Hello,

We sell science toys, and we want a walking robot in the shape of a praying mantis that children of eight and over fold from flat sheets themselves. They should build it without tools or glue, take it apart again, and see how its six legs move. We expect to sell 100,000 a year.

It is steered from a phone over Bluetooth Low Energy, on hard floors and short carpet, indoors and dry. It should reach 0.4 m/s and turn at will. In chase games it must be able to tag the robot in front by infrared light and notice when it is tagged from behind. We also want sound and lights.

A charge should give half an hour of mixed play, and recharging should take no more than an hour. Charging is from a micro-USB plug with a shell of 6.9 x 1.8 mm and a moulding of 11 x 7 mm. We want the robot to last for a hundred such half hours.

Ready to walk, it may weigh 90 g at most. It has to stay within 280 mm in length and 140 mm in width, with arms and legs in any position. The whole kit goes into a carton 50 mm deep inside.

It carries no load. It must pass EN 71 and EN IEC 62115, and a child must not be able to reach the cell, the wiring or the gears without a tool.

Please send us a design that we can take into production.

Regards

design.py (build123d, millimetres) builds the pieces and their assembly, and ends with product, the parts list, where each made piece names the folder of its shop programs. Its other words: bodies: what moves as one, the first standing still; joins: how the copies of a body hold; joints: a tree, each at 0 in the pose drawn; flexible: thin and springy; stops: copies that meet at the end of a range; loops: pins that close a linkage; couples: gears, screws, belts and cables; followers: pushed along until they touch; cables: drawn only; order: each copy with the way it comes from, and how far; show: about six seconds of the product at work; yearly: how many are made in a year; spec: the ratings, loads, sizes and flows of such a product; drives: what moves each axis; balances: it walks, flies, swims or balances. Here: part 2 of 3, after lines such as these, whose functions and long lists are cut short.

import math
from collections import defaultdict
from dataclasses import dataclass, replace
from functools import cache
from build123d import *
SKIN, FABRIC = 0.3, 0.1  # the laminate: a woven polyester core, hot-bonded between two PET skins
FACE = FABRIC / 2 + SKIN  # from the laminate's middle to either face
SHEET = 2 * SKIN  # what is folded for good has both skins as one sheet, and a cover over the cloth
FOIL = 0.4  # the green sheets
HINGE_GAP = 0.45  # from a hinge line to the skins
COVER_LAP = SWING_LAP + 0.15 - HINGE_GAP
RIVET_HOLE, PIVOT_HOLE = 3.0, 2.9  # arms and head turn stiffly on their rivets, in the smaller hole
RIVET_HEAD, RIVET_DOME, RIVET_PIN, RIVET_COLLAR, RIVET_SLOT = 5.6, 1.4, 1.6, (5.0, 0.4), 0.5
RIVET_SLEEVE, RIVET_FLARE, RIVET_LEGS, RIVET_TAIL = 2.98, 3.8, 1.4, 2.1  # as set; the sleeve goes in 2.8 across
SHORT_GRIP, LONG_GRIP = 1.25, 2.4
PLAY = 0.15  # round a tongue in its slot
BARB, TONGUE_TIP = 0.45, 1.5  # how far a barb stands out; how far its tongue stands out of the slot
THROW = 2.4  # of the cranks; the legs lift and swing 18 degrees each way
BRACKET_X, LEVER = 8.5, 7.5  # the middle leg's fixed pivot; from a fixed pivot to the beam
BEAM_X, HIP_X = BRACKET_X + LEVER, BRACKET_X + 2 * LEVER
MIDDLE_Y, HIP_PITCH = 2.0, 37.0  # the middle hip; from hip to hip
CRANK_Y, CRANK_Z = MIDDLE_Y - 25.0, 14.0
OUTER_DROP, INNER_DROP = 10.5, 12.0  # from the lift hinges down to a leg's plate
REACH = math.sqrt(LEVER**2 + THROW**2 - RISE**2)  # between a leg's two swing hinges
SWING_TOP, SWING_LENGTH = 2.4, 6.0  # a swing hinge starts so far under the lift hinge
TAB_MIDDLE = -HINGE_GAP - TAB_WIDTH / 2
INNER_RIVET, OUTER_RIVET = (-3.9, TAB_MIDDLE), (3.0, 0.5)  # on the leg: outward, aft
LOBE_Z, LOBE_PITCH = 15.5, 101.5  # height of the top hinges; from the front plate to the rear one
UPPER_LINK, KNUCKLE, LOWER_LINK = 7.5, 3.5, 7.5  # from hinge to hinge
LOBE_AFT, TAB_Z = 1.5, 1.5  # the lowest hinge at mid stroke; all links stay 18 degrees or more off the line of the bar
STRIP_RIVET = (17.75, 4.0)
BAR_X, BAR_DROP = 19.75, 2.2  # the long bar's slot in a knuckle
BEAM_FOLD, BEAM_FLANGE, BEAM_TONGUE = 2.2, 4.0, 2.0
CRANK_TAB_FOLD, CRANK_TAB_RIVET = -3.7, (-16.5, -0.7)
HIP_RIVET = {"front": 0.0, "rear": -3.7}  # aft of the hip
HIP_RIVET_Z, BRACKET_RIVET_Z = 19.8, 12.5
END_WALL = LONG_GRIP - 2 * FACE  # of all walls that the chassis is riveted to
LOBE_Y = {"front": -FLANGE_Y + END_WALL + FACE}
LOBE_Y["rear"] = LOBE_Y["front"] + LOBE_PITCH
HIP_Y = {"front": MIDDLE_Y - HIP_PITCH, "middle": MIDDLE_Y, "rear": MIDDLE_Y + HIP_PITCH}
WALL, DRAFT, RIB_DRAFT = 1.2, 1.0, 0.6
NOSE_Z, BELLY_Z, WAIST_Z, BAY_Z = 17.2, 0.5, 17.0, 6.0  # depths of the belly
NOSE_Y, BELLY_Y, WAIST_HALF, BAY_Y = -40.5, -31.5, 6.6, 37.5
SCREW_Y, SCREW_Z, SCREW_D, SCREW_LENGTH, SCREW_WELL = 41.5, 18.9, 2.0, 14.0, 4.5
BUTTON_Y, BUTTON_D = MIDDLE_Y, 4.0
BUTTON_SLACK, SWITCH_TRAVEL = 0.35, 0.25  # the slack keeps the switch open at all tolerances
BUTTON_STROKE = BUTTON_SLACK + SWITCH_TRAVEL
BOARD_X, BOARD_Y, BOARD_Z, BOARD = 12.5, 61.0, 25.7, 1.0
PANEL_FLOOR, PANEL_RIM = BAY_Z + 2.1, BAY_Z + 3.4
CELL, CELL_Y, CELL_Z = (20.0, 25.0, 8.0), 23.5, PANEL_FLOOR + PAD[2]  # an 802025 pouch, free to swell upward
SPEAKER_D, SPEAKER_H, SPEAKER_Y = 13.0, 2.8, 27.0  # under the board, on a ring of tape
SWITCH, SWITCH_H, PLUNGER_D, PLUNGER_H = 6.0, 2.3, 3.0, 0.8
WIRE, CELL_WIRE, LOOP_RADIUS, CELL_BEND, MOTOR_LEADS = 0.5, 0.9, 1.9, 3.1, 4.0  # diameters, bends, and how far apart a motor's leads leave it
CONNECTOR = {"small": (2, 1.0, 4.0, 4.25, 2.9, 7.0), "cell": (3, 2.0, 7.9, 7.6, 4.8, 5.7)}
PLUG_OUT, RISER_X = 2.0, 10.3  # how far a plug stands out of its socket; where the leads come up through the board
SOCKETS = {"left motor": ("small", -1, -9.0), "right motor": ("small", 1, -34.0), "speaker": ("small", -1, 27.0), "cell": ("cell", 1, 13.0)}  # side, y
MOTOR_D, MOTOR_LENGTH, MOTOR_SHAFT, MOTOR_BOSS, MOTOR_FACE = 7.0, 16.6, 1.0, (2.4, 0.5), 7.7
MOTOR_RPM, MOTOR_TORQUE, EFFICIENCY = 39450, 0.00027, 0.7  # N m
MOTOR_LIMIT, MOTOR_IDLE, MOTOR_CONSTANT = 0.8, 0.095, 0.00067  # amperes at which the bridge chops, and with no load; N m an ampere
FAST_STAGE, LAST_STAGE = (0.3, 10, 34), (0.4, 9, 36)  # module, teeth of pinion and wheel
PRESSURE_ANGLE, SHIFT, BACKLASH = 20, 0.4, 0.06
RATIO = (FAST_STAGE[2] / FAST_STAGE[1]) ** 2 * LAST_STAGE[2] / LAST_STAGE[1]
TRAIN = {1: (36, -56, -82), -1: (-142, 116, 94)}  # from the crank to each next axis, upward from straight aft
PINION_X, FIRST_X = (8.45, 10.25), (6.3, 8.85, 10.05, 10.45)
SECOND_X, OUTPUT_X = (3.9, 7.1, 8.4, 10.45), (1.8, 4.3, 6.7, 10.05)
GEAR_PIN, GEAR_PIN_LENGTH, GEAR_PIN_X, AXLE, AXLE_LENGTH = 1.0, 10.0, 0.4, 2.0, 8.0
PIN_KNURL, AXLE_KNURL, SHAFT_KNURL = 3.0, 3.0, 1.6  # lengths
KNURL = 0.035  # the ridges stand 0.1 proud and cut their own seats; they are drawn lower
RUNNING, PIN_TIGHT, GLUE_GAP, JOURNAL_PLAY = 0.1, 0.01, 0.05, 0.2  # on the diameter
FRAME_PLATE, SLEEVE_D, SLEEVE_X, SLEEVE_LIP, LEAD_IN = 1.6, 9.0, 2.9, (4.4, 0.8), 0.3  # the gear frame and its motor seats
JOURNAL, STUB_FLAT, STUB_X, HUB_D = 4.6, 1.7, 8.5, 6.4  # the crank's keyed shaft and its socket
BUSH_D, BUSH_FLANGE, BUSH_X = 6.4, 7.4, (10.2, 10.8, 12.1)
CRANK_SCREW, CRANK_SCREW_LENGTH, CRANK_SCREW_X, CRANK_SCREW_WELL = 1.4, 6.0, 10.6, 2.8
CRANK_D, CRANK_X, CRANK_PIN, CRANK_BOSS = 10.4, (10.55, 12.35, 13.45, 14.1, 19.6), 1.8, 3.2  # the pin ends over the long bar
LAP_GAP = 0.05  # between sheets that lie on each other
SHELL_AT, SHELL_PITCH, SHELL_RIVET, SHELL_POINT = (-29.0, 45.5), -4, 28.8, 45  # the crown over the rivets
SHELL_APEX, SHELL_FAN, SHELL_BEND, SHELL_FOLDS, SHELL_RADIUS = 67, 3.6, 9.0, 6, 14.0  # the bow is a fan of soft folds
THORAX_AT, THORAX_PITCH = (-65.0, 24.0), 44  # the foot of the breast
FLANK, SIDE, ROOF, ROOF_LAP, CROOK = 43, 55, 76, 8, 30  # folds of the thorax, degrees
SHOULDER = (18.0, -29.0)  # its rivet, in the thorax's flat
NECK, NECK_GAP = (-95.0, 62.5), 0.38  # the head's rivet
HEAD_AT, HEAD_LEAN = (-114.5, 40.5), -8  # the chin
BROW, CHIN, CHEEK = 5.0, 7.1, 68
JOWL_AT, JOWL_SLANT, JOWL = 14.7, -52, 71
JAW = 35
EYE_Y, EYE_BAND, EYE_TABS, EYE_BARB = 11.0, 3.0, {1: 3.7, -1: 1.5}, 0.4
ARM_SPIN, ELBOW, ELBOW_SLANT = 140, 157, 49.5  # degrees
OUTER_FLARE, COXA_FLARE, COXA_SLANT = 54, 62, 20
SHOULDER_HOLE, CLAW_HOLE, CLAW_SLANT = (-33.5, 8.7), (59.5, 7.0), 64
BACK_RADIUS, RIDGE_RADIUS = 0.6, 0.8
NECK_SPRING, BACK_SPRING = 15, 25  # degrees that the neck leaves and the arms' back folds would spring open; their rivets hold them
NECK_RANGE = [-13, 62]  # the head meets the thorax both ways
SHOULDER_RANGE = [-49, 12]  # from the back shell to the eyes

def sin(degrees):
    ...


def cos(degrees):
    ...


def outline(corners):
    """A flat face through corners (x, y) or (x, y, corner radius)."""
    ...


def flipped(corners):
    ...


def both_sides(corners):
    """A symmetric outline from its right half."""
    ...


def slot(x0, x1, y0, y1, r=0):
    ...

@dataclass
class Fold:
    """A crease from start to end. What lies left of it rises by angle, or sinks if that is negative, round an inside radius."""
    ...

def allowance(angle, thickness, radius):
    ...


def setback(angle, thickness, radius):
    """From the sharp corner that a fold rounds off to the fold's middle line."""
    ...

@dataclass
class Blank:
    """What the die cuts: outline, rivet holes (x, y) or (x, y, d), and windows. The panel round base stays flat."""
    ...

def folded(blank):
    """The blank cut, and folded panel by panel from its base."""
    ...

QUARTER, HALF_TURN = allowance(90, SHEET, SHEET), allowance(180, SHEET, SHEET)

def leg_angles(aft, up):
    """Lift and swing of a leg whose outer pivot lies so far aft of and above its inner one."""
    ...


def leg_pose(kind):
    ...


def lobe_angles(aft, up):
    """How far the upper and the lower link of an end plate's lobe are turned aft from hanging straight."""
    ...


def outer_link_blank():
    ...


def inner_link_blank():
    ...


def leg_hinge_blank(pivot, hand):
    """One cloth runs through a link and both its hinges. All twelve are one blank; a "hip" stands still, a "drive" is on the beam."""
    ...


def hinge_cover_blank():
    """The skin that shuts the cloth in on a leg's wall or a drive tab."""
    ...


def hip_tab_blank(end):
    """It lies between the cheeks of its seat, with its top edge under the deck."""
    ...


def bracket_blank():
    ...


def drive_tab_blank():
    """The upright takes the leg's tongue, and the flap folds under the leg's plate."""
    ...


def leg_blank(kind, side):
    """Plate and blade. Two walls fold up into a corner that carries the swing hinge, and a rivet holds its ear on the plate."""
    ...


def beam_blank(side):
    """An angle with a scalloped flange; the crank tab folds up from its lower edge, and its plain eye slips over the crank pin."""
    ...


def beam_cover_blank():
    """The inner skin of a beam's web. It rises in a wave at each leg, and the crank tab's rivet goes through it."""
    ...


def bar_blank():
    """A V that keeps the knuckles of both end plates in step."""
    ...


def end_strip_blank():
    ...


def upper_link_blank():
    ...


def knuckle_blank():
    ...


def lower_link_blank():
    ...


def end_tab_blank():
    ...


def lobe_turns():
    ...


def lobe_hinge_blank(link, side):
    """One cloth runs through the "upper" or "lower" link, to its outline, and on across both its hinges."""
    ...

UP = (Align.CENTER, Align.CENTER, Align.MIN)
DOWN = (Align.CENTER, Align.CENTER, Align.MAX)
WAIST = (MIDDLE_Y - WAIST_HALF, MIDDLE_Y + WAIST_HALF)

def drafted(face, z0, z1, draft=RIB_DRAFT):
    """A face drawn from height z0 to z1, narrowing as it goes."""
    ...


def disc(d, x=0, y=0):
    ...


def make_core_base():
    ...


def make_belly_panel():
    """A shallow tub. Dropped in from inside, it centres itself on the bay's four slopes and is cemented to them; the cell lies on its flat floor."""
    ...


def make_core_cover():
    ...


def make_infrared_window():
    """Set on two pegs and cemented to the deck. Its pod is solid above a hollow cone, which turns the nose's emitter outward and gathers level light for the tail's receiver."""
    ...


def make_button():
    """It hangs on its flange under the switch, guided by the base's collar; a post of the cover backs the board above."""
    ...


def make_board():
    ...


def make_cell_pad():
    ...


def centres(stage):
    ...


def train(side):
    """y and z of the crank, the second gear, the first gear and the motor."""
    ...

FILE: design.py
def teeth(stage, wheel):
    """Involute teeth of a stage's pinion or wheel, the first on +x."""
    module, count, shift = stage[0], stage[2] if wheel else stage[1], -SHIFT if wheel else SHIFT
    pitch, pressure = module * count / 2, math.radians(PRESSURE_ANGLE)
    base, tip, root = pitch * math.cos(pressure), pitch + module * min(1 + shift, 1.25), pitch - module * (1.25 - shift)
    thick = module * (math.pi / 2 + 2 * shift * math.tan(pressure)) - BACKLASH / 2
    involute = lambda a: math.tan(a) - a
    half = lambda r: thick / (2 * pitch) + involute(pressure) - involute(math.acos(min(base / r, 1)))
    polar = lambda r, a: Vector(r * math.cos(a), r * math.sin(a))
    low, edges = max(base, root), []
    flank = (low, low + 0.4 * (tip - low), tip)
    for k in range(count):
        middle, following = 2 * math.pi * k / count, 2 * math.pi * (k + 1) / count
        gap = [polar(r, middle + half(low)) for r in sorted({low, root}, reverse=True)]
        gap += [polar(r, following - half(low)) for r in sorted({low, root})]
        edges += [Edge.make_three_point_arc(*(polar(r, middle + way * half(r)) for r in flank)) for way in (-1, 1)]
        edges += [
            Edge.make_line(polar(tip, middle - half(tip)), polar(tip, middle + half(tip))),
            *(Edge.make_line(a, b) for a, b in zip(gap, gap[1:])),
        ]
    return Face(Wire(edges))


def toothed(stage, wheel, z0, z1):
    return Solid.extrude(Pos(0, 0, z0) * teeth(stage, wheel), (0, 0, z1 - z0))


def stub_face(more=0):
    """The D that keys a crank in its gear."""
    return (disc(JOURNAL + more) & outline(slot(-JOURNAL, STUB_FLAT + more / 2, -JOURNAL, JOURNAL))).face()


def mouth(d, at, way, size=LEAD_IN):
    """The lead-in of a bore that runs from a point along z or against it."""
    return Solid.make_cone(d / 2 + size, d / 2 - 0.05, size + 0.05, Plane(at, z_dir=(0, 0, way)))


@cache
def make_pinion():
    """Pressed onto the loose motor against a flat anvil, on which the shaft's end stops flush."""
    with BuildPart() as part:
        add(toothed(FAST_STAGE, False, *PINION_X))
        Cylinder((MOTOR_SHAFT - 2 * PIN_TIGHT) / 2, PINION_X[1], align=UP, mode=Mode.SUBTRACT)
        add(mouth(MOTOR_SHAFT, (0, 0, PINION_X[0]), 1, 0.15), mode=Mode.SUBTRACT)
    return part.part


@cache
def make_first_gear():
    with BuildPart() as part:
        add([toothed(FAST_STAGE, False, *FIRST_X[:2]), toothed(FAST_STAGE, True, *FIRST_X[1:3])])
        with Locations((0, 0, FIRST_X[2])):
            Cylinder(1.8, FIRST_X[3] - FIRST_X[2], align=UP)
        Cylinder((GEAR_PIN + RUNNING) / 2, FIRST_X[3], align=UP, mode=Mode.SUBTRACT)
    return part.part


@cache
def make_second_gear():
    with BuildPart() as part:
        add([toothed(LAST_STAGE, False, *SECOND_X[:2]), toothed(FAST_STAGE, True, *SECOND_X[1:3])])
        with Locations((0, 0, SECOND_X[2])):
            Cylinder(1.2, SECOND_X[3] - SECOND_X[2], align=UP)
        Cylinder((GEAR_PIN + RUNNING) / 2, SECOND_X[3], align=UP, mode=Mode.SUBTRACT)
    return part.part


@cache
def make_output_gear():
    with BuildPart() as part:
        add(toothed(LAST_STAGE, True, *OUTPUT_X[1:3]))
        with Locations((0, 0, OUTPUT_X[2])):
            Cylinder(4.9, 1.1, align=DOWN, mode=Mode.SUBTRACT)
        add([drafted(disc(HUB_D), OUTPUT_X[1], OUTPUT_X[3]), drafted(disc(4), OUTPUT_X[1], OUTPUT_X[0])])
        Cylinder((AXLE + RUNNING) / 2, AXLE_LENGTH / 2 + 0.35, align=UP, mode=Mode.SUBTRACT)
        Cylinder(0.8 * CRANK_SCREW / 2, STUB_X, align=UP, mode=Mode.SUBTRACT)
        extrude(Pos(0, 0, STUB_X) * stub_face(RUNNING), amount=4, dir=(0, 0, 1), mode=Mode.SUBTRACT)
    return part.part


def crank_screw_well():
    return drafted(disc(CRANK_SCREW_WELL), CRANK_X[3], CRANK_SCREW_X, 0.5)


@cache
def make_crank():
    """The flat carries the torque and the screw holds it on its gear. The pin is plain and long: the long bar keeps the beam's tab on it."""
    with BuildPart() as part:
        extrude(Pos(0, 0, STUB_X) * stub_face(), amount=CRANK_X[0] - STUB_X, dir=(0, 0, 1))
        chamfer(part.faces().sort_by(Axis.Z)[0].edges(), 0.3)
        for x, d, z0, z1 in zip((0, 0, THROW, THROW), (JOURNAL, CRANK_D, CRANK_BOSS, CRANK_PIN), CRANK_X, CRANK_X[1:]):
            with Locations((x, 0, z0)):
                Cylinder(d / 2, z1 - z0, align=UP)
        chamfer(part.faces().sort_by(Axis.Z)[-1].edges(), LEAD_IN)
        add(crank_screw_well(), mode=Mode.SUBTRACT)
        Cylinder(CRANK_SCREW / 2 + 0.1, CRANK_SCREW_X, align=UP, mode=Mode.SUBTRACT)
    return part.part


@cache
def make_crank_bush():
    """Shut in between wall and gear; the flat of its flange lies on a rib, so that it cannot turn."""
    with BuildPart() as part:
        for d, z0, z1 in zip((BUSH_FLANGE, BUSH_D), BUSH_X, BUSH_X[1:]):
            with Locations((0, 0, z0)):
                Cylinder(d / 2, z1 - z0, align=UP)
        chamfer(part.edges().sort_by(Axis.Z)[-1], 0.3)
        split(bisect_by=Plane.XZ.offset(BUSH_D / 2 + 0.02), keep=Keep.BOTTOM)
        Cylinder((JOURNAL + JOURNAL_PLAY) / 2, BUSH_X[2], align=UP, mode=Mode.SUBTRACT)
        chamfer(part.faces().sort_by(Axis.Z)[0].inner_wires()[0].edges(), 0.3)
    return part.part


def motor_seat(side):
    """A motor goes in from the far side, pinion first, until its face stops on the sleeve's lip."""
    return drafted(disc(MOTOR_D + GLUE_GAP, *train(side)[3]), side * MOTOR_FACE, -side * SLEEVE_X, -0.5)


@cache
def make_gear_frame():
    """Drawn with x aft, y up and z to the left. The pins bottom in their holes; the axle is pressed in until it stops in a pocket of the anvil."""
    floor, rear, top = BELLY_Z + WALL + 0.1, WAIST[0] - WALL - 0.45, BOARD_Z - 0.1
    plate = [(BELLY_Y + 1, floor, 1), (rear, floor, 1), (rear, top, 1), (NOSE_Y + 2.8, top, 1), (NOSE_Y + 2.8, 13, 4), (NOSE_Y + 5, 7, 4)]
    heights = [x[0] - 0.15 for x in (OUTPUT_X, SECOND_X, FIRST_X)]
    with BuildPart() as part:
        extrude(outline(plate), amount=FRAME_PLATE / 2, both=True)
        for side in (1, -1):
            *axes, motor = train(side)
            add([drafted(disc(d, *axis), 0, side * height) for d, axis, height in zip((4.2, 3, 3), axes, heights)])
            add([drafted(disc(SLEEVE_D, *motor), 0, side * end) for end in (MOTOR_FACE + SLEEVE_LIP[1], -SLEEVE_X)])
            web = Pos(axes[2]) * Rot(0, 0, TRAIN[side][2]) * outline(slot(0.7, centres(FAST_STAGE) - MOTOR_D / 2, -0.9, 0.9))
            add(drafted(web, 0, side * (heights[2] - 0.5)))
        with Locations(train(1)[0]):
            Cylinder((AXLE - 2 * PIN_TIGHT) / 2, AXLE_LENGTH, mode=Mode.SUBTRACT)
        for side in (1, -1):
            *axes, motor = train(side)
            with Locations(*[(*axis, side * GEAR_PIN_X) for axis in axes[1:]]):
                Cylinder((GEAR_PIN - PIN_TIGHT) / 2, GEAR_PIN_LENGTH, align=UP if side > 0 else DOWN, mode=Mode.SUBTRACT)
            add([mouth(d, (*axis, side * z), -side) for d, axis, z in zip((AXLE, GEAR_PIN, GEAR_PIN), axes, heights)], mode=Mode.SUBTRACT)
            add([motor_seat(side), mouth(MOTOR_D + 0.24, (*motor, -side * SLEEVE_X), side)], mode=Mode.SUBTRACT)
            with Locations(motor):
                Cylinder(SLEEVE_LIP[0] / 2, 2 * MOTOR_LENGTH, mode=Mode.SUBTRACT)
    return part.part


# ======== Bought parts


@cache
def make_rivet(grip):
    """The sleeve of a two-part push rivet, as set. It slips plain through the hole; the pin then swells it tight and spreads its legs,
    which draw the stack together."""
    bore, sleeve, legs = RIVET_PIN / 2 - 2 * PIN_TIGHT, RIVET_SLEEVE / 2, grip + RIVET_LEGS
    with BuildPart() as part:
        with BuildSketch(Plane.XZ):
            Polygon(
                (bore, RIVET_COLLAR[1]), (bore, -legs), (RIVET_FLARE / 2 - 0.2, -legs), (RIVET_FLARE / 2, -grip - 0.3),
                (sleeve, -grip), (sleeve, 0), (RIVET_COLLAR[0] / 2, 0), (RIVET_COLLAR[0] / 2, RIVET_COLLAR[1]),
                align=None,
            )
        revolve(axis=Axis.Z)
        with BuildSketch(Plane.XY.offset(-0.3)):
            Rectangle(RIVET_SLOT, RIVET_HEAD)
        extrude(amount=-legs, mode=Mode.SUBTRACT)
    return part.part


@cache
def make_rivet_pin(grip):
    """A fingernail under its head pulls it back, and the rivet comes out whole."""
    under, rim = RIVET_COLLAR[1], (RIVET_HEAD / 2, RIVET_COLLAR[1] + 0.25)
    with BuildPart() as part:
        with BuildSketch(Plane.XZ):
            with BuildLine():
                Polyline(
                    rim, (RIVET_HEAD / 2, under), (RIVET_PIN / 2, under), (RIVET_PIN / 2, 0.3 - grip - RIVET_TAIL),
                    (RIVET_PIN / 2 - 0.3, -grip - RIVET_TAIL), (0, -grip - RIVET_TAIL), (0, RIVET_DOME),
                )
                TangentArc((0, RIVET_DOME), rim, tangent=(1, 0))
            make_face()
        revolve(axis=Axis.Z)
    return part.part


def plug_face(kind, tight=0):
    """The section of a plug, with the rib that keys it, standing on the middle of the socket's mouth."""
    _, _, width, _, height, _ = CONNECTOR[kind]
    half = width / 2 - 0.5 - tight
    return Plane.YZ * outline(both_sides([(half, 0.5), (half, height - 0.8), (0.4, height - 0.8), (0.4, height - 0.4)]))


@cache
def make_socket(kind):
    """Its mouth looks along +x, and its sides grip the plug."""
    _, _, width, depth, height, _ = CONNECTOR[kind]
    with BuildPart() as part:
        Box(depth, width, height, align=(Align.MAX, Align.CENTER, Align.MIN))
        extrude(plug_face(kind, 2 * PIN_TIGHT), amount=0.65 * depth, dir=(-1, 0, 0), mode=Mode.SUBTRACT)
    return part.part


@cache
def make_plug(kind):
    _, _, width, depth, height, _ = CONNECTOR[kind]
    with BuildPart() as part:
        extrude(plug_face(kind), amount=0.65 * depth, dir=(-1, 0, 0))
        extrude(plug_face(kind), amount=PLUG_OUT, dir=(1, 0, 0))
        with Locations((PLUG_OUT, 0, height / 2)):
            Box(0.8, width, height - 0.4, align=(Align.MAX, Align.CENTER, Align.CENTER))
    return part.part


@cache
def make_motor():
    with BuildPart() as part:
        Cylinder(MOTOR_D / 2, MOTOR_LENGTH, align=DOWN)
        fillet(part.edges().sort_by(Axis.Z)[-1], 0.4)
        Cylinder(MOTOR_BOSS[0] / 2, MOTOR_BOSS[1], align=UP)
        Cylinder(MOTOR_SHAFT / 2 + 0.02, 2 * MOTOR_LENGTH - 4, mode=Mode.SUBTRACT)
    return part.part


def knurl(d, start, length):
    """Straight ridges on a shaft."""
    with BuildPart(mode=Mode.PRIVATE) as ridges:
        with BuildSketch(Plane.XY.offset(start)):
            with PolarLocations(d / 2 - KNURL, round(8 * d)):
                RegularPolygon(2 * KNURL, 3)
        extrude(amount=length)
    return ridges.part


@cache
def make_motor_shaft():
    end = PINION_X[1] - MOTOR_FACE
    with BuildPart() as part:
        with Locations((0, 0, end)):
            Cylinder(MOTOR_SHAFT / 2, MOTOR_LENGTH + end - 2.1, align=DOWN)
        add(knurl(MOTOR_SHAFT, end - SHAFT_KNURL - 0.1, SHAFT_KNURL))
    return part.part


@cache
def make_pin(d, length, knurl_start, knurl_length):
    with BuildPart() as part:
        Cylinder(d / 2, length, align=UP)
        chamfer(part.edges().filter_by(GeomType.CIRCLE), d / 10)
        add(knurl(d, knurl_start, knurl_length))
    return part.part


@cache
def make_screw(d, length):
    head, top = 0.95 * d, 0.83 * d
    with BuildPart() as part:
        with BuildSketch(Plane.XZ):
            Polygon(
                (0, -length),
                (d / 10, -length),
                (d / 2, 0.8 * d - length),
                (d / 2, 0),
                (head, 0),
                (head, 0.48 * d),
                (0.65 * d, top),
                (0, top),
                align=None,
            )
        revolve(axis=Axis.Z)
        with BuildSketch(Plane.XY.offset(top)):
            Rectangle(d, d / 4)
            Rectangle(d / 4, d)
        extrude(amount=-0.45 * d, mode=Mode.SUBTRACT)
    return part.part


@cache
def make_cell():
    with BuildPart() as part:
        Box(*CELL, align=UP)
        fillet(part.edges().filter_by(Axis.Y), 0.6)
    return part.part


@cache
def make_speaker():
    with BuildPart() as part:
        Cylinder(SPEAKER_D / 2, SPEAKER_H, align=UP)
        with Locations((0, 0, SPEAKER_H)):
            Cone(2.5, SPEAKER_D / 2 - 0.8, 0.6, align=DOWN, mode=Mode.SUBTRACT)
    return part.part


@cache
def make_switch():
    with BuildPart() as part:
        Box(SWITCH, SWITCH, SWITCH_H, align=DOWN)
        with Locations((0, 0, -SWITCH_H)):
            Cylinder(PLUNGER_D / 2 + 0.05, 1.2 + SWITCH_TRAVEL, align=UP, mode=Mode.SUBTRACT)
    return part.part


@cache
def make_plunger():
    with BuildPart() as part:
        with Locations((0, 0, 1.2 - SWITCH_H)):
            Cylinder(PLUNGER_D / 2, 1.2 + PLUNGER_H, align=DOWN)
    return part.part


# ======== The mantis. Symmetric sheets are given by their left half.


def foil_fold(start, end, angle, radius=FOIL, free=0, uncut=()):
    return Fold(start, end, angle, FOIL, radius, free, uncut)


def ray(point, heading, back, on):
    """The two ends of a line through point."""
    return [(point[0] + run * cos(heading), point[1] + run * sin(heading)) for run in (-back, on)]


def fold_into(place, plane, near, length, tip, radius=FOIL):
    """The crease, about near, that lays the sheet toward tip with its middle on plane, top face along the plane's normal."""
    target = Plane(place.inverse() * plane.location)
    normal, middle = target.z_dir, Vector(*near, FOIL / 2)
    out = Vector(normal.X, normal.Y).normalized()
    corner = middle + out * ((target.origin - middle).dot(normal) / out.dot(normal))
    out *= math.copysign(1, (Vector(tip) - corner).dot(out))
    angle = math.degrees(math.atan2(-normal.dot(out), normal.Z))
    centre = corner - out * setback(angle, FOIL, radius)
    return foil_fold(*ray((centre.X, centre.Y), math.degrees(math.atan2(-out.X, out.Y)), length / 2, length / 2), angle, radius)


def pierce(place, point):
    """Where in the flat a rivet through point meets the panel at place."""
    flat = (place.inverse() * Pos(point)).position
    return flat.X, flat.Y


def mirrored(folds):
    return [fold for left in folds for fold in (left, left.mirrored())]


@dataclass
class Folded:
    """A blank, where its base lies, and where its named panels come to lie."""

    blank: Blank
    place: Location
    panels: dict


def chained(place, folds, tree):
    """Where each panel lies; tree gives the panel that each fold hangs on."""
    panels = {"base": place}
    for name, parent in tree.items():
        panels[name] = panels[parent] * folds[name].turn()
    return panels


def spines(first, pitch, count, tip, notch):
    """A saw edge whose points hook back toward the elbow."""
    return [corner for k in range(count) for corner in ((first + k * pitch + 0.6, notch), (first + k * pitch, tip))]


@cache
def shell():
    """Drawn with y aft from the rivets."""
    edge = [
        (0, -29.5, 36), (20.4, -19), (32.3, -27.5, 1), (34.6, -8.5), (37.8, -5, 1), (42, 22, 250), (43.3, 55, 150),
        (38.5, 85, 46), (20, 103.5, 42), (0, 109.5, 12),
    ]
    folds = {
        k: foil_fold(*ray((0, -SHELL_APEX), 90 - (k + 0.5) * SHELL_FAN, -SHELL_APEX - 112, SHELL_APEX - 29), -SHELL_BEND, SHELL_RADIUS)
        for k in range(SHELL_FOLDS)
    }
    folds["point"] = foil_fold((34.7, -11.5), (28.6, -25.5), -SHELL_POINT)
    place = Pos(0, *SHELL_AT) * Rot(SHELL_PITCH, 0, 0)
    panels = chained(place, folds, {0: "base", **{k: k - 1 for k in range(1, SHELL_FOLDS)}})
    return Folded(
        Blank(FOIL, both_sides(edge), [(side * SHELL_RIVET, 0) for side in (1, -1)], folds=mirrored(folds.values()), base=(0, 20)),
        place,
        panels,
    )


def shell_rivet():
    """On the underside of the back shell, at its left hole."""
    return shell().panels[SHELL_FOLDS - 1] * Pos(SHELL_RIVET, 0)


@cache
def thorax():
    """Drawn with y aft along the breast, and its inside up."""
    place = Pos(0, *THORAX_AT) * Rot(-THORAX_PITCH, 0, 0)
    folds = {
        "flank": foil_fold((7.9, 1.5), (0.7, -41), FLANK, uncut=(3, 7)),
        "side": foil_fold((25.6, 3), (1.4, -41.2), SIDE),
        "roof": foil_fold((31.2, -6.2), (17.1, -40), ROOF),
        "crook": foil_fold((27, 0.4), (30.8, -4.7), CROOK),
    }
    tree = {"flank": "base", "side": "flank", "roof": "side", "crook": "side"}
    side, crook = (chained(place, folds, tree)[name] for name in ("side", "crook"))
    folds["neck"] = replace(
        fold_into(side, Plane((NECK_GAP + FOIL / 2, 0, 0), z_dir=(-1, 0, 0)), (7.5, -43), 14, (8, -60)), free=NECK_SPRING
    )
    folds["tab"] = fold_into(crook, Plane(shell_rivet() * Rot(180, 0, 0)).offset(FOIL / 2 + LAP_GAP), (30.7, -0.6), 7.4, (45, 10))
    panels = chained(place, folds, {**tree, "neck": "side", "tab": "crook"})
    lug, neck = pierce(panels["tab"], shell_rivet().position), pierce(panels["neck"], (0, *NECK))
    breast = [(0, 0), (8.2, 0), (24.2, 1.9), (25.4, 1.3), (26.9, -0.4)]
    # Reaches the first lug
    tab = [(28, 0.4), (28.5, 1.9), (28.3, 4, 1), (48.5, 20.5, 3), (53.5, 13.5, 3), (33.7, -0.2), (33, -1.8), (29.9, -4.5)]
    roof = [(30.1, -6.3), (31.8, -7), (36.3, -6.2, 1), (43.5, -14.5, 2), (46.6, -21.6, 1), (27.5, -38, 3), (18.4, -39.4), (16.6, -38.7)]
    lobe = [
        (13.2, -42), (13.1, -45.5), (19.5, -47.5, 3), (19.5, -55, 3.5), (1.2, -54.5, 3), (1.4, -43.5), (1.5, -42.3),
        (2.8, -40.9), (1.3, -40.2), (0, -40.2),
    ]
    edge = breast + tab + roof + lobe
    holes = [lug, (*neck, PIVOT_HOLE), (*SHOULDER, PIVOT_HOLE)]
    # The right wing lies under the left
    creases = [replace(fold, angle=ROOF + ROOF_LAP) if fold == folds["roof"].mirrored() else fold for fold in mirrored(folds.values())]
    return Folded(Blank(FOIL, both_sides(edge), holes + flipped(holes), folds=creases, base=(0, -10)), place, panels)


@cache
def head():
    """Drawn with y up from the chin, and its face up."""
    place = Pos(0, *HEAD_AT) * Rot(90 + HEAD_LEAN, 0, 0)
    folds = {"cheek": foil_fold((BROW, 30), (CHIN, 1.1), -CHEEK, 1.2), "jowl": foil_fold(*ray((JOWL_AT, 17.5), JOWL_SLANT, 7, 8), -JOWL)}
    tree = {"cheek": "base", "jowl": "cheek"}
    folds["ear"] = fold_into(
        chained(place, folds, tree)["jowl"], Plane((NECK_GAP + LAP_GAP + 1.5 * FOIL, 0, 0), z_dir=(1, 0, 0)), (20.3, 24.5), 14, (30, 35)
    )
    panels = chained(place, folds, {**tree, "ear": "jowl"})
    jaw = [(0, 0), (2, 0, 1), (3.2, -3.2, 1), (4.2, -5.8, 0.4), (7.6, -3.6, 2.5), (7.2, -0.3, 1), (5, 0.4), (5, 1.1)]
    relief = [(23.2, 19.6, 0.5), (22.4, 22.4), (24.1, 25), (27, 25.3, 1)]  # a notch that passes the thorax
    ear = [(7.8, 2.6), (14.5, 8, 30), (21, 15.8, 30), *relief, (34, 35, 4), (29, 39.5, 3.5), (23, 35.5, 20), (16.5, 28.7)]
    feeler = [(10.5, 20.6), (7.4, 19, 0.8), (7.2, 21.5), (14, 38, 45), (23.8, 49.4, 0.35), (23.1, 50, 0.35), (11, 38, 45), (2.4, 18.5, 1)]
    slots = [
        slot(-half - 0.1, half + 0.1, *sorted(EYE_Y + way * y for y in (EYE_BAND, EYE_BAND + 2 * FOIL + PLAY)))
        for way, half in EYE_TABS.items()
    ]
    hole = [(*pierce(panels["ear"], (0, *NECK)), PIVOT_HOLE)]
    return Folded(
        Blank(
            FOIL,
            both_sides(jaw + ear + feeler),
            hole + flipped(hole),
            slots,
            [*mirrored(folds.values()), foil_fold((5.8, 0.75), (-5.8, 0.75), -JAW)],
            (0, EYE_Y),
        ),
        place,
        panels,
    )


def eye_blank():
    """Two barbed tabs fold back through the face."""
    turn = allowance(90, FOIL, FOIL)
    behind = EYE_BAND + turn + 3 * LAP_GAP
    tabs = {
        way: [
            (half, way * EYE_BAND), (half, way * behind), (half + EYE_BARB, way * behind),
            (half + EYE_BARB, way * (behind + 0.5)), (half - 0.6, way * (behind + 3), 0.5),
        ]
        for way, half in EYE_TABS.items()
    }
    eye = [(5.2, -EYE_BAND), (7.6, -8, 7), (19.8, -8, 7.5), (19.8, 8, 7.5), (7, 8, 6.5), (5.2, EYE_BAND)]
    folds = [
        foil_fold((-way * (half + 0.5), way * (EYE_BAND + turn / 2)), (way * (half + 0.5), way * (EYE_BAND + turn / 2)), -90)
        for way, half in EYE_TABS.items()
    ]
    return Blank(FOIL, both_sides(tabs[-1][::-1] + eye + tabs[1]), folds=folds)


@cache
def forearm():
    """The left one, drawn with x from the elbow toward the claw and the inner halves on +y."""
    folds = {
        "back": foil_fold((-1.5, 0), (-32.5, 0), -180, BACK_RADIUS, -BACK_SPRING, (3, 3)),
        "coxa": foil_fold(*ray((-2, -2.2), 180 + COXA_SLANT, 2, 44), COXA_FLARE, 1),
        "elbow": foil_fold(*ray((5, 5.3), ELBOW_SLANT + 180, 7, 6.2), -ELBOW, uncut=(4, 3.6)),
        "ridge": foil_fold((60.6, 0), (13.5, 0), 180, RIDGE_RADIUS, uncut=(5, 3)),
        "outer": foil_fold((66, -12.5), (13.4, -2.3), -OUTER_FLARE, 1),
        "claw": foil_fold(*ray((64, 5.6), CLAW_SLANT + 180, 5.5, 4.4), 180),
    }
    place = thorax().panels["side"] * Pos(*SHOULDER, -FOIL - LAP_GAP) * Rot(0, 0, ARM_SPIN) * Pos(-SHOULDER_HOLE[0], -SHOULDER_HOLE[1])
    panels = chained(place, folds, {"back": "base", "coxa": "back", "elbow": "base", "ridge": "elbow", "outer": "ridge", "claw": "elbow"})
    lobe = [(-31.6, 1.5), (-37, 3, 4), (-43.5, 9, 6), (-40, 17, 6), (-29, 17, 25), (-6.4, 10.4, 60)]
    inner = [*lobe, (7.2, 9.2), (8.8, 8.2), (29.7, 15.4), *spines(34.5, 5.5, 4, 15.3, 12.8), (60.4, 12.3, 15)]
    claw = [
        (65.1, 10), (66.9, 9.2), (84, 9, 70), (107.5, 1.2, 0.8), (107, -0.8, 0.8), *spines(86.7, 4, 3, -1.6, 0.6)[::-1],
        (84, 0.2), (72, 1), (67, -1.8, 3.5), (63.2, 1.6), (61.3, 2.6),
    ]
    outer = [
        (60.2, 1.7), (60.2, -1.7), (65.2, -10.8, 0.5), (58.6, -13.4, 15), *spines(34.5, 5.5, 4, -16, -13.4)[::-1],
        (29, -15.8), (14.5, -13.2, 60), (4.6, -9, 0.5), (3, -1.6),
    ]
    # Frees the elbow's reverse fold
    slit = [(13.8, -3.3), (14, -1.7), (14, 1.7), (4, 1.7), (2.8, 1.3), (1.2, 2.6), (-2.2, 1.4), (-2.2, -1.4), (-1.6, -3), (1.4, -8.6, 0.5)]
    holes = [(x, way * y, d) for x, y, d in ((*SHOULDER_HOLE, PIVOT_HOLE), (*CLAW_HOLE, RIVET_HOLE)) for way in (1, -1)]
    holes += [pierce(panels["claw"], (panels["elbow"] * Pos(*CLAW_HOLE)).position)]
    return Folded(
        Blank(
            FOIL,
            inner + claw + outer + slit + [(c[0], -c[1], *c[2:]) for c in lobe[::-1]],
            holes,
            folds=list(folds.values()),
            base=(-20, 7),
        ),
        place,
        panels,
    )


# ======== The sheet pieces, each from its blank


@cache
def make_leg(kind, side):
    return folded(leg_blank(kind, side))


@cache
def make_leg_hinge(pivot, hand):
    return folded(leg_hinge_blank(pivot, hand))


@cache
def make_hinge_cover():
    return folded(hinge_cover_blank())


@cache
def make_outer_link():
    return folded(outer_link_blank())


@cache
def make_inner_link():
    return folded(inner_link_blank())


@cache
def make_hip_tab(end):
    return folded(hip_tab_blank(end))


@cache
def make_bracket():
    return folded(bracket_blank())


@cache
def make_drive_tab():
    return folded(drive_tab_blank())


@cache
def make_beam(side):
    return folded(beam_blank(side))


@cache
def make_beam_cover():
    return folded(beam_cover_blank())


@cache
def make_long_bar():
    return folded(bar_blank())


@cache
def make_end_strip():
    return folded(end_strip_blank())


@cache
def make_upper_link():
    return folded(upper_link_blank())


@cache
def make_knuckle():
    return folded(knuckle_blank())


@cache
def make_lower_link():
    return folded(lower_link_blank())


@cache
def make_end_tab():
    return folded(end_tab_blank())


@cache
def make_lobe_hinge(link, side):
    return folded(lobe_hinge_blank(link, side))


@cache
def make_back_shell():
    return folded(shell().blank)


@cache
def make_thorax():
    return folded(thorax().blank)


@cache
def make_head():
    return folded(head().blank)


@cache
def make_eye_strip():
    return folded(eye_blank())


@cache
def make_forearm(side):
    return folded(forearm().blank.handed(side))


# ======== Where each copy sits, how it moves and what holds it


def stand():
    """Height of the lift hinges over the floor, with all six feet down."""
    return -(
        leg_frames("corner", Plane((HIP_X, 0, 0), x_dir=(0, 1, 0), z_dir=(1, 0, 0)).location)[1] * LEG_PLATE * make_leg("corner", 1)
    ).bounding_box().min.Z


def leg_frames(kind, pivot):
    """The frame of the link and the frame of the leg at one of a leg's pivots."""
    lift, swing = leg_pose(kind)
    return pivot * Rot(-lift, 0, 0), pivot * Rot(-lift, 0, 0) * Rot(0, swing, 0)


LEG_PLATE = Plane((0, -OUTER_DROP - SHEET, 0), x_dir=(0, 0, 1), z_dir=(0, 1, 0)).location
ON_FABRIC, IN_FABRIC, UNDER_FABRIC = Pos(0, 0, FABRIC / 2), Pos(0, 0, -FABRIC / 2), Pos(0, 0, -FACE)
CORE = Pos(0, 0, round(stand(), 2))
SIDES, LOBE_HINGES = {1: "left", -1: "right"}, ("strip", "upper", "lower", "tab")
PLACES, BODIES = defaultdict(list), defaultdict(list, core=[])
JOINS, JOINTS, STOPS, LOOPS, COUPLES, DRIVES = [], [], [], [], [], []


def sided(place, side):
    """A place on the left side, or its mirror image for a mirrored piece."""
    plane = Plane(place)
    x, z = plane.x_dir, plane.z_dir
    return Plane(
        (side * plane.origin.X, plane.origin.Y, plane.origin.Z), x_dir=(x.X, side * x.Y, side * x.Z), z_dir=(side * z.X, z.Y, z.Z)
    ).location


def put(piece, place, body="core", side=1):
    PLACES[piece].append(CORE * sided(place, side))
    BODIES[body].append(f"{piece}-{len(PLACES[piece])}")
    return BODIES[body][-1]


def put_skin(piece, place, body, side):
    """A flat skin serves both sides: on the right it is turned over."""
    return put(piece, place * (Location() if side > 0 else Pos(0, 0, SKIN) * Rot(0, 180, 0)), body, side)


@dataclass
class Panel:
    """A stiff part of the laminate: the copies before and behind the cloth, and the frame of the cloth between them."""

    front: str
    back: str
    frame: Location


def put_panel(piece, frame, body, side):
    return Panel(*(put_skin(piece, frame * layer, body, side) for layer in (ON_FABRIC, UNDER_FABRIC)), frame)


def point(place, side=1):
    return [round(v, 4) for v in (CORE * sided(place, side)).position]


def way(place, axis, side=1):
    x, y, z = (place * Pos(*axis)).position - place.position
    return [round(side * x, 6), round(y, 6), round(z, 6)]


def upright(x, y, z):
    """x aft, y up, z to the left."""
    return Plane((x, y, z), x_dir=(0, 1, 0), z_dir=(1, 0, 0)).location

def hanging(y, z):
    """x to the left, y down, z aft."""
    return Plane((0, y, z), x_dir=(1, 0, 0), z_dir=(0, 1, 0)).location


def rivet(place, held, body="core", side=1, piece="Long rivet"):
    """A rivet whose head bears at place and whose legs spread behind held, and the step that pushes it in."""
    copies = [put(part, place, body, side) for part in (piece, f"{piece} pin")]
    JOINS.extend([[copies[0], held, "snap"], [copies[1], copies[0], "press"]])
    return {"put": copies, "from": way(place, (0, 0, 1), side), "travel": 5}


def flexure(name, on, moves, place, axis, side, fabric, angles, drawn):
    """A hinge in the fabric; angles are those that it takes in a stride."""
    turn = [side * v for v in way(place, axis, side)]
    JOINTS.append({
        "name": name,
        "type": "hinge",
        "on": on,
        "moves": moves,
        "at": point(place, side),
        "axis": turn,
        "range": [round(min(angles) - drawn - 0.5, 1), round(max(angles) - drawn + 0.5, 1)],
        "flexes": fabric,
    })


STRIDE = [(THROW * cos(a), THROW * sin(a)) for a in range(0, 360, 5)]
LIFTS, SWINGS = zip(*(leg_angles(*at) for at in STRIDE))
UPPERS, LOWERS = zip(*(lobe_angles(*at) for at in STRIDE))


def laminate(cloths):
    """Steps that bond one chassis piece. Each of cloths is (side, its copy, the three panels that it runs through)."""
    # The piece is laminated flat from three webs on register pins; its panels hang in the webs by bridges, and a last stroke cuts it free.
    first = cloths[0][2][0]
    steps, laid = [{"put": [first.front]}], {first.front: (cloths[0][0], first)}
    for side, cloth, panels in cloths:
        steps += [{"put": [cloth], "from": way(panels[0].frame, (0, 0, -1), side), "travel": 1}]
        steps += [{"put": [panel.front], "from": way(panel.frame, (0, 0, 1), side), "travel": 1} for panel in panels[1:]]
        laid.update({panel.front: (side, panel) for panel in panels[1:]})
        JOINS.extend([cloth, skin, "glue"] for panel in panels for skin in (panel.front, panel.back))
    JOINS.extend([panel.back, panel.front, "glue"] for _, panel in laid.values())  # through the weave
    return steps + [{"put": [panel.back], "from": way(panel.frame, (0, 0, -1), side), "travel": 1} for side, panel in laid.values()]


def add_leg(end, side, holders):
    """One leg with both of its universal joints. holders: the panels that its outer and inner link hang on."""
    kind, name, beam = "middle" if end == "middle" else "corner", f"{SIDES[side]} {end}", f"{SIDES[side]} beam"
    moving = upright(BEAM_X, HIP_Y[end] + THROW, 0)
    outer, inner = (moving, upright(BRACKET_X, HIP_Y[end], 0)) if kind == "middle" else (upright(HIP_X, HIP_Y[end], 0), moving)
    (outer_link, leg), (inner_link, tab) = leg_frames(kind, outer), leg_frames(kind, inner)
    lift, swing = leg_pose(kind)
    plate = leg * LEG_PLATE
    blade = put(f"{SIDES[side].title()} {kind} leg", plate, f"{name} leg", side)
    foot = put("Bracket tab" if kind == "middle" else "Drive tab", tab * Pos(TAB_MIDDLE, 0) * ON_FABRIC, f"{name} tab", side)
    cloths = []
    for hand, parent, pivot, link, last, sheet, moves, holder in (
        (1, beam if kind == "middle" else "core", outer, outer_link, leg, blade, f"{name} leg", holders[0]),
        (-1, "core" if kind == "middle" else beam, inner, inner_link, tab, foot, f"{name} tab", holders[1]),
    ):
        label, role = "outer" if hand > 0 else "inner", "hip" if parent == "core" else "drive"
        body, grey = f"{name} {label} link", (kind, label) == ("corner", "inner")
        middle = put_panel("Outer link" if hand > 0 else "Inner link" if grey else "Bracket link", link, body, side)
        under = last * Pos(hand * (HINGE_GAP + COVER_LAP / 2), -SWING_TOP - SWING_LENGTH / 2) * UNDER_FABRIC
        cover = put("Tab cover" if grey else "Leg cover", under, moves, side)
        cloth = put(f"{SIDES[side * hand].title()} {role} hinge", link * IN_FABRIC, parent, side)
        joint = name if role == "hip" else f"{name} drive"
        flexure(f"{joint} lift", parent, body, pivot, (-1, 0, 0), side, cloth, LIFTS, lift)
        flexure(f"{joint} swing", body, moves, link * Pos(0, -SWING_TOP - SWING_LENGTH / 2), (0, 1, 0), side, cloth, SWINGS, swing)
        cloths.append((side, cloth, [holder, middle, Panel(sheet, cover, last)]))
    under = Rot(180, 0, 0)
    cup = rivet(plate * Pos(*OUTER_RIVET) * under, blade, f"{name} leg", side, "Short rivet")
    tie = rivet(plate * Pos(*INNER_RIVET, -SHEET - LAP_GAP) * under, blade, f"{name} leg", side, "Short rivet")
    for at, axis in (((*INNER_RIVET, -SHEET / 2), (0, 0, 1)), ((FABRIC / 2 + SHEET / 2 - REACH, TAB_MIDDLE, SHEET / 2), (1, 0, 0))):
        LOOPS.append({"between": [f"{name} leg", f"{name} tab"], "at": point(plate * Pos(*at), side), "axis": way(plate, axis, side)})
    return {"outer": cloths[0], "inner": cloths[1], "cup": cup, "tie": tie, "out": way(plate, (1, 0, 0), side)}


def add_lobe(end, side, strip):
    """One lobe of an end plate: two links and a knuckle between the strip and the tab."""
    name, turns = f"{SIDES[side]} {end}", lobe_turns()
    frames, lines = [strip.frame], []
    for run, angle in zip((0, UPPER_LINK, KNUCKLE, LOWER_LINK), turns):
        lines.append(frames[-1] * Pos(0, run))
        frames.append(lines[-1] * Rot(angle, 0, 0))
    ends = (f"{SIDES[side]} bar", f"{SIDES[side]} beam") if end == "front" else (f"{name} knuckle", f"{name} end tab")
    bodies = ["core", f"{name} upper link", ends[0], f"{name} lower link", ends[1]]
    panels = [strip] + [
        put_panel(piece, frame, body, side)
        for piece, frame, body in zip(("Upper link", "Knuckle", "Lower link", "End tab"), frames[1:], bodies[1:])
    ]
    cloths = [
        (side, put(f"{SIDES[side].title()} {link} hinge", frames[k + 1] * IN_FABRIC, bodies[k], side), panels[k : k + 3])
        for link, k in (("upper", 0), ("lower", 2))
    ]
    for k, hinge in enumerate(LOBE_HINGES):
        flexure(
            f"{name} {hinge} hinge",
            bodies[k],
            bodies[k + 1],
            lines[k] * Pos(8, 0),
            ((-1) ** k, 0, 0),
            side,
            cloths[k // 2][1],
            (UPPERS, LOWERS)[k // 2],
            turns[k // 2 * 2],
        )
    return {"cloths": cloths, "knuckle": panels[2], "link": panels[3], "tab": panels[4]}


def mesh_angle(stage, toward, wheel):
    """How a pinion is turned that lies in the direction toward from a wheel turned by wheel, so that their teeth mesh."""
    return toward + 180 + 180 / stage[1] - (wheel - toward) * stage[2] / stage[1]


def add_drive(side, frame):
    """Motor, three spur stages and crank of one side."""
    name, axes = SIDES[side], train(side)
    turns = [0]
    for stage, toward in zip((LAST_STAGE, FAST_STAGE, FAST_STAGE), TRAIN[side]):
        turns.append(mesh_angle(stage, toward, turns[-1]))
    on = [upright(0, *axis) * Rot(0, 0, turn + 90 * (1 - side)) for axis, turn in zip(axes, turns)]
    bodies = [f"{name} {part}" for part in ("crank", "second gear", "first gear", "rotor")]
    gears = [
        put(piece, place, body, side) for piece, place, body in zip(("Output gear", "Second gear", "First gear", "Pinion"), on, bodies)
    ]
    crank = put("Crank", on[0], bodies[0], side)
    motor, shaft = put("Motor", on[3] * Pos(0, 0, MOTOR_FACE), "core", side), put(
        "Motor shaft", on[3] * Pos(0, 0, MOTOR_FACE), bodies[3], side
    )
    pins = [put("Gear pin", place * Pos(0, 0, GEAR_PIN_X), "core", side) for place in on[1:3]]
    screw = put("Crank screw", on[0] * Pos(0, 0, CRANK_SCREW_X), bodies[0], side)
    JOINS.extend([[motor, frame, "glue"], [gears[3], shaft, "press"], *([pin, frame, "press"] for pin in pins)])
    for body, place, x in zip(bodies, on, (OUTPUT_X[2] - 1, SECOND_X[1], FIRST_X[1], MOTOR_FACE)):
        JOINTS.append(
            {"name": body, "type": "hinge", "on": "core", "moves": body, "at": point(place * Pos(0, 0, x), side), "axis": [1, 0, 0]}
        )
    for k, stage in enumerate((LAST_STAGE, FAST_STAGE, FAST_STAGE)):
        COUPLES.append({"follows": bodies[k + 1], "drive": bodies[k], "ratio": -stage[2] / stage[1], "between": [gears[k + 1], gears[k]]})
    DRIVES.append({
        "joint": bodies[0],
        "by": [motor, shaft],
        "rated": round(MOTOR_TORQUE * RATIO * EFFICIENCY, 4),
        "peak": round((MOTOR_LIMIT - MOTOR_IDLE) * MOTOR_CONSTANT * RATIO * EFFICIENCY, 4),
        "speed": round(MOTOR_RPM * 6 / RATIO, -2),
    })
    # The eye of the beam's tab runs on the crank pin.
    eye = upright(BEAM_X + FABRIC / 2 - 2.5 * SHEET, CRANK_Y + THROW, CRANK_Z)
    LOOPS.append({"between": [f"{name} beam", bodies[0]], "at": point(eye, side), "axis": [1, 0, 0]})
    outside = {"from": [side, 0, 0], "travel": 20}
    return {
        "motor": {"group": f"{name} motor", "steps": [{"put": [motor, shaft]}, {"put": [gears[3]], **outside}]},
        "seat": {"put": [f"@{name} motor"], "from": [-side, 0, 0], "travel": 20},
        "gears": [{"put": copies, **outside} for copies in (pins, *([gear] for gear in gears[:3]))],
        "crank": [{"put": [crank], "path": [[side * 4.5, 0, 0], [0, 0, -25]]}, {"put": [screw], **outside}],
    }


def socket_place(name):
    """The mouth of a socket on the board, which looks outward."""
    kind, side, y = SOCKETS[name]
    return Pos(side * CONNECTOR[kind][5], y, BOARD_Z + BOARD) * Rot(0, 0, 90 * (1 - side))


def add_core():
    """The closed core, which the owner gets ready built."""
    base, frame, axle = put("Core base", Location()), put("Gear frame", upright(0, 0, 0)), put(
        "Axle", upright(-AXLE_LENGTH / 2, CRANK_Y, CRANK_Z)
    )
    trains = [add_drive(side, frame) for side in SIDES]
    panel, speaker = put("Belly panel", Location()), put("Speaker", Pos(0, SPEAKER_Y, BOARD_Z) * Rot(180, 0, 0))
    cell, pad = put("Cell", Pos(0, CELL_Y, CELL_Z)), put("Cell pad", Pos(0, CELL_Y, PANEL_FLOOR))
    button = put("Button", Pos(0, BUTTON_Y, WAIST_Z), "button")
    windows = [put("Infrared window", Rot(0, 0, turn)) for turn in (180, 0)]
    board, switch, plunger = put("Board", Pos(0, 0, BOARD_Z)), put("Switch", Pos(0, BUTTON_Y, BOARD_Z)), put(
        "Switch plunger", Pos(0, BUTTON_Y, BOARD_Z), "plunger"
    )
    sockets, plugs = ([put(f"{kind.title()} {part}", socket_place(name)) for name, (kind, *_) in SOCKETS.items()] for part in ("socket", "plug"))
    cover = put("Core cover", Location())
    screws = [put("Screw", Pos(0, y, SCREW_Z) * Rot(180, 0, 45)) for y in (-SCREW_Y, SCREW_Y)]
    JOINS.extend([
        [axle, frame, "press"],
        *([copy, base, "glue"] for copy in (panel, *windows)),
        [pad, panel, "glue"],
        [cell, pad, "glue"],
        [speaker, board, "glue"],
        *([copy, board, "solder"] for copy in (switch, *sockets)),
        *([plug, socket, "press"] for plug, socket in zip(plugs, sockets)),
    ])
    JOINTS.extend(
        {
            "name": name,
            "type": "slide",
            "on": "core",
            "moves": name,
            "at": point(Pos(0, BUTTON_Y, z)),
            "axis": [0, 0, 1],
            "range": [0, stroke],
        }
        for name, z, stroke in (("button", WAIST_Z + WALL / 2, BUTTON_STROKE), ("plunger", BOARD_Z - SWITCH_H + 0.5, SWITCH_TRAVEL))
    )
    STOPS.extend(
        {"joint": joint, "at": at, "between": pair}
        for joint, at, pair in (("button", 0, [button, base]), ("plunger", SWITCH_TRAVEL, [plunger, switch]))
    )
    bushes = {side: put("Crank bush", upright(0, CRANK_Y, CRANK_Z), side=side) for side in SIDES}
    above, below = {"from": [0, 0, 1], "travel": 35}, {"from": [0, 0, -1], "travel": 30}
    gearbox = [
        {"put": [frame]},
        {"put": [axle], "from": [1, 0, 0], "travel": 15},
        *(drive["seat"] for drive in trains),
        *(step for drive in trains for step in drive["gears"]),
    ]
    electronics = [{"put": [board]}, {"put": sockets, **above}, {"put": [switch, plunger], **below}, {"put": [speaker], **below}]
    return [
        {"put": [base]},
        *({"put": [bush], "path": [[-side * 3, 0, 0], [0, 0, 20]]} for side, bush in bushes.items()),
        *(drive["motor"] for drive in trains),
        {"group": "gearbox", "steps": gearbox},
        {"put": ["@gearbox"], **above},
        *(step for drive in trains for step in drive["crank"]),
        *({"put": copies, **above} for copies in ([panel], [pad], [cell], [button], windows)),
        {"group": "electronics", "steps": electronics},
        {"put": ["@electronics"], **above},  # the leads slip into its notches from the side
        *({"put": [plug], "from": [side, 0, 0], "travel": 6} for plug, (_, side, _) in zip(plugs, SOCKETS.values())),
        {"put": [cover], **above},
        {"put": screws, **below},
    ]


def add_chassis():
    base, on_skin = "Core base-1", Pos(0, 0, FACE)
    strips = {end: put_panel("End strip", hanging(y, LOBE_Z), "core", 1) for end, y in LOBE_Y.items()}
    lobes = {(end, side): add_lobe(end, side, strips[end]) for end in LOBE_Y for side in SIDES}
    plates = {}
    for end, strip in strips.items():
        hole = strip.frame * Pos(STRIP_RIVET[0], -STRIP_RIVET[1])
        head = hole * (Pos(0, 0, -FACE - END_WALL) * Rot(180, 0, 0) if end == "front" else on_skin)
        plates[end] = [
            {"group": f"{end} end plate", "steps": laminate([cloth for side in SIDES for cloth in lobes[end, side]["cloths"]])},
            {"put": [f"@{end} end plate"], "path": [[0, 0, -40]] if end == "front" else [[0, 2 * FACE + TONGUE_TIP + LAP_GAP, 0], [0, 0, -30]]},
            *(rivet(head, strip.front if end == "front" else base, side=side) for side in SIDES),
        ]
    steps = plates["front"]
    for side, name in SIDES.items():
        on_beam, body = upright(BEAM_X, MIDDLE_Y + THROW, 0), f"{name} beam"
        beam = Panel(put(f"{name.title()} beam", on_beam * ON_FABRIC, body, side), put_skin("Beam cover", on_beam * UNDER_FABRIC, body, side), on_beam)
        bracket = put_panel("Bracket", upright(BRACKET_X, MIDDLE_Y, 0), "core", side)
        hips = {end: put_panel(f"{end.title()} hip tab", upright(HIP_X, HIP_Y[end], 0), "core", side) for end in HIP_RIVET}
        legs = {end: add_leg(end, side, (beam, bracket) if end == "middle" else (hips[end], beam)) for end in HIP_Y}
        front = lobes["front", side]
        ridge = Plane((BAR_X, BAR_DROP, 0 if side > 0 else LOBE_PITCH), x_dir=(0, 0, 1), z_dir=(-1, -1, 0)).location
        bar = put("Long bar", front["knuckle"].frame * ridge * Pos(0, QUARTER / 2, -2 * SHEET), f"{name} bar", side)
        JOINS.extend([[bar, front["knuckle"].back, "snap"], [beam.front, front["tab"].back, "snap"]])
        for mover, other, part, spots in (
            (f"{name} bar", "knuckle", "knuckle", [(BAR_X + arm * 1.06, BAR_DROP + 0.21) for arm in (1, -1)]),
            (body, "end tab", "tab", ((BEAM_X + FACE, TAB_Z - 1.55), (BEAM_X + 2.4, TAB_Z - BEAM_FOLD - 1.5 * SHEET))),
        ):
            LOOPS.extend(
                {
                    "between": [mover, f"{name} rear {other}"],
                    "at": point(lobes["rear", side][part].frame * Pos(*spot, FACE - SKIN / 2), side),
                    "axis": [0, 1, 0],
                }
                for spot in spots
            )
        linkage = [
            *laminate([legs["middle"]["outer"], legs["front"]["inner"], legs["rear"]["inner"]]),
            legs["middle"]["cup"],
            rivet(on_beam * Pos(*CRANK_TAB_RIVET, SHEET) * ON_FABRIC, beam.front, body, side),
        ]
        steps += [{"group": f"{name} bracket", "steps": laminate([legs["middle"]["inner"]])}]
        linkage += [{"put": [f"@{name} bracket"], "from": [-v for v in legs["middle"]["out"]], "travel": 8}, legs["middle"]["tie"]]
        for end in HIP_RIVET:
            steps += [{"group": f"{name} {end} leg", "steps": [*laminate([legs[end]["outer"]]), legs[end]["cup"]]}]
            linkage += [{"put": [f"@{name} {end} leg"], "from": legs[end]["out"], "travel": 15}, legs[end]["tie"]]
        # The front lobe swings forward while the eye slips over the crank pin, and back onto the beam's tongue.
        steps += [
            {"group": f"{name} side linkage", "steps": linkage},
            {"put": [f"@{name} side linkage"], "path": [[side * round(CRANK_X[4] - CRANK_X[3], 1), 0, 0], [0, 0, -40]]},
            rivet(bracket.frame * Pos(0, BRACKET_RIVET_Z) * on_skin, base, side=side),
            *(rivet(hips[end].frame * Pos(at, HIP_RIVET_Z) * on_skin, base, side=side) for end, at in HIP_RIVET.items()),
            {"put": [bar], "from": [0, 1, 0], "travel": 110},
        ]
    return steps + plates["rear"]


def add_mantis():
    """The five green pieces, riveted together and to the cover's first lugs, and the orange eye strip."""
    chest, face, arm, turned = thorax(), head(), forearm(), Rot(180, 0, 0)
    body, skull = put("Thorax", chest.place), put("Head", face.place, "head")
    eyes = put("Eye strip", face.place * Pos(0, EYE_Y, FOIL + LAP_GAP), "head")
    JOINS.append([eyes, skull, "snap"])
    steps = [{"group": "head", "steps": [{"put": [skull]}, {"put": [eyes], "from": way(face.place, (0, 0, 1)), "travel": 6}]}]
    front = [{"put": [body]}]
    for side, name in SIDES.items():
        limb, shoulder = put(f"{name.title()} forearm", arm.place, f"{name} forearm", side), arm.place * Pos(*SHOULDER_HOLE)
        claw = rivet(arm.panels["ridge"] * Pos(CLAW_HOLE[0], -CLAW_HOLE[1]) * turned, limb, f"{name} forearm", side)
        pivot = rivet(shoulder * Pos(0, 0, -2 * BACK_RADIUS - FOIL) * turned, body, side=side)
        JOINTS.append({
            "name": f"{name} shoulder",
            "type": "hinge",
            "on": "core",
            "moves": f"{name} forearm",
            "at": point(shoulder, side),
            "axis": [side * v for v in way(shoulder, (0, 0, 1), side)],
            "range": SHOULDER_RANGE,
            "holds_by": [pivot["put"][0], limb],
        })
        STOPS.extend(
            {"joint": f"{name} shoulder", "at": at, "between": [limb, other]} for at, other in zip(SHOULDER_RANGE, ("Back shell-1", eyes))
        )
        steps += [{"group": f"{name} forearm", "steps": [{"put": [limb]}, claw]}]
        front += [{"put": [f"@{name} forearm"], "from": way(arm.place, (0, 0, -1), side), "travel": 25}, pivot]
    neck = rivet(upright(NECK_GAP + LAP_GAP + 2 * FOIL, *NECK), skull, "head", -1)
    JOINTS.append({
        "name": "neck",
        "type": "hinge",
        "on": "core",
        "moves": "head",
        "at": point(Pos(NECK_GAP + FOIL / 2, *NECK)),
        "axis": [1, 0, 0],
        "range": NECK_RANGE,
        "holds_by": [neck["put"][0], body],
    })
    STOPS.extend({"joint": "neck", "at": at, "between": [skull, body]} for at in NECK_RANGE)
    front += [{"put": ["@head"], "from": way(chest.place, (0, -1, 0)), "travel": 30}, neck]
    steps += [
        {"group": "mantis front", "steps": front},
        {"put": ["@mantis front"], "from": [0, 0, 1], "travel": 50},
        {"put": [put("Back shell", shell().place)], "from": [0, 0, 1], "travel": 40},
    ]
    return steps + [rivet(shell_rivet() * Pos(0, 0, FOIL) * Rot(0, 0, 90), "Core cover-1", side=side) for side in SIDES]


def lead(colour, course, d=WIRE):
    """A wire along a course of (point, direction)."""
    return {"d": d, "finish": f"{colour} plastic", "through": [["core", point(Pos(at)), list(heading)] for at, heading in course]}


def looped(name, hand):
    """The end of a thin lead: up through the board's notch, round a loop that gives the slack to plug it, and into its plug."""
    kind, side, y = SOCKETS[name]
    _, pitch, width, _, height, mouth_x = CONNECTOR[kind]
    rise, end, z, x = y + hand * (width / 2 + WIRE), y + hand * pitch / 2, BOARD_Z + BOARD + height / 2, RISER_X + LOOP_RADIUS
    return [
        ((side * RISER_X, rise, BOARD_Z + BOARD / 2), (0, 0, 1)),
        ((side * RISER_X, rise, z + LOOP_RADIUS), (0, 0, 1)),
        ((side * x, (3 * rise + end) / 4, z + 2 * LOOP_RADIUS), (side, -0.2 * hand, 0)),
        ((side * (x + LOOP_RADIUS), (rise + 2 * end) / 3, z + LOOP_RADIUS), (0, -0.2 * hand, -1)),
        ((side * x, end, z), (-side, 0, 0)),
        ((side * (mouth_x + PLUG_OUT), end, z), (-side, 0, 0)),
    ]


def wiring():
    leads = []
    for side, name in SIDES.items():
        y, z = train(side)[3]
        for hand, colour in ((1, "red"), (-1, "blue")):
            tail = ((side * (MOTOR_FACE - MOTOR_LENGTH), y + hand * MOTOR_LEADS / 2, z), (-side, 0, 0.8))
            straight = [((-side * RISER_X, y + hand * MOTOR_LEADS / 2, z + 3.5), (0, 0, 1))] if z < CRANK_Z else []
            leads += [lead(colour, [tail, *straight, *looped(f"{name} motor", hand)])]
    for hand, colour in ((1, "red"), (-1, "black")):
        rim = ((0.4 - SPEAKER_D / 2, SPEAKER_Y + hand * 2.2, BOARD_Z - SPEAKER_H + 0.5), (-1, 0, 0))
        leads += [lead(colour, [rim, *looped("speaker", hand)])]
    # The cell's leads leave its rear end and lie forward over it.
    _, pitch, _, _, height, mouth_x = CONNECTOR["cell"]
    end, low, bow, top = CELL_Y + CELL[1] / 2, CELL_Z + CELL[2] / 2, CELL_BEND, BOARD_Z + BOARD + height / 2
    for k, colour in zip((-1, 0, 1), ("red", "black", "white")):
        x, y, riser = 6 + 1.4 * k, SOCKETS["cell"][2] + k * pitch, mouth_x + PLUG_OUT + bow
        course = [
            ((x, end, low), (0, 1, 0)),
            ((x, end + bow, low + bow), (0, 0, 1)),
            ((x, end, low + 2 * bow), (0, -1, 0)),
            ((x + 2, y + 2 * bow, low + 2 * bow), (0.2, -1, 0)),
            ((riser, y, top - bow), (0, 0, 1)),
            ((riser - bow, y, top), (-1, 0, 0)),
        ]
        leads += [lead(colour, course, CELL_WIRE)]
    return leads


ORDER = add_core() + add_chassis() + add_mantis()

if __name__ == "__main__":
    assembly = Compound(children=[
        *[at * make_core_base() for at in PLACES["Core base"]],  # Core base
        *[at * make_belly_panel() for at in PLACES["Belly panel"]],  # Belly panel
        *[at * make_core_cover() for at in PLACES["Core cover"]],  # Core cover
        *[at * make_infrared_window() for at in PLACES["Infrared window"]],  # Infrared window
        *[at * make_button() for at in PLACES["Button"]],  # Button
        *[at * make_board() for at in PLACES["Board"]],  # Board
        *[at * make_cell_pad() for at in PLACES["Cell pad"]],  # Cell pad
        *[at * make_gear_frame() for at in PLACES["Gear frame"]],  # Gear frame
        *[at * make_pinion() for at in PLACES["Pinion"]],  # Pinion
        *[at * make_first_gear() for at in PLACES["First gear"]],  # First gear
        *[at * make_second_gear() for at in PLACES["Second gear"]],  # Second gear
        *[at * make_output_gear() for at in PLACES["Output gear"]],  # Output gear
        *[at * make_crank_bush() for at in PLACES["Crank bush"]],  # Crank bush
        *[at * make_crank() for at in PLACES["Crank"]],  # Crank
        *[at * make_rivet(SHORT_GRIP) for at in PLACES["Short rivet"]],  # Short rivet
        *[at * make_rivet(LONG_GRIP) for at in PLACES["Long rivet"]],  # Long rivet
        *[at * make_rivet_pin(SHORT_GRIP) for at in PLACES["Short rivet pin"]],  # Short rivet pin
        *[at * make_rivet_pin(LONG_GRIP) for at in PLACES["Long rivet pin"]],  # Long rivet pin
        *[at * make_leg("corner", 1) for at in PLACES["Left corner leg"]],  # Left corner leg
        *[at * make_leg("middle", 1) for at in PLACES["Left middle leg"]],  # Left middle leg
        *[at * make_beam(1) for at in PLACES["Left beam"]],  # Left beam
        *[at * make_leg("corner", -1) for at in PLACES["Right corner leg"]],  # Right corner leg
        *[at * make_leg("middle", -1) for at in PLACES["Right middle leg"]],  # Right middle leg
        *[at * make_beam(-1) for at in PLACES["Right beam"]],  # Right beam
        *[at * make_outer_link() for at in PLACES["Outer link"]],  # Outer link
        *[at * make_inner_link() for at in PLACES["Inner link"]],  # Inner link
        *[at * make_inner_link() for at in PLACES["Bracket link"]],  # Bracket link
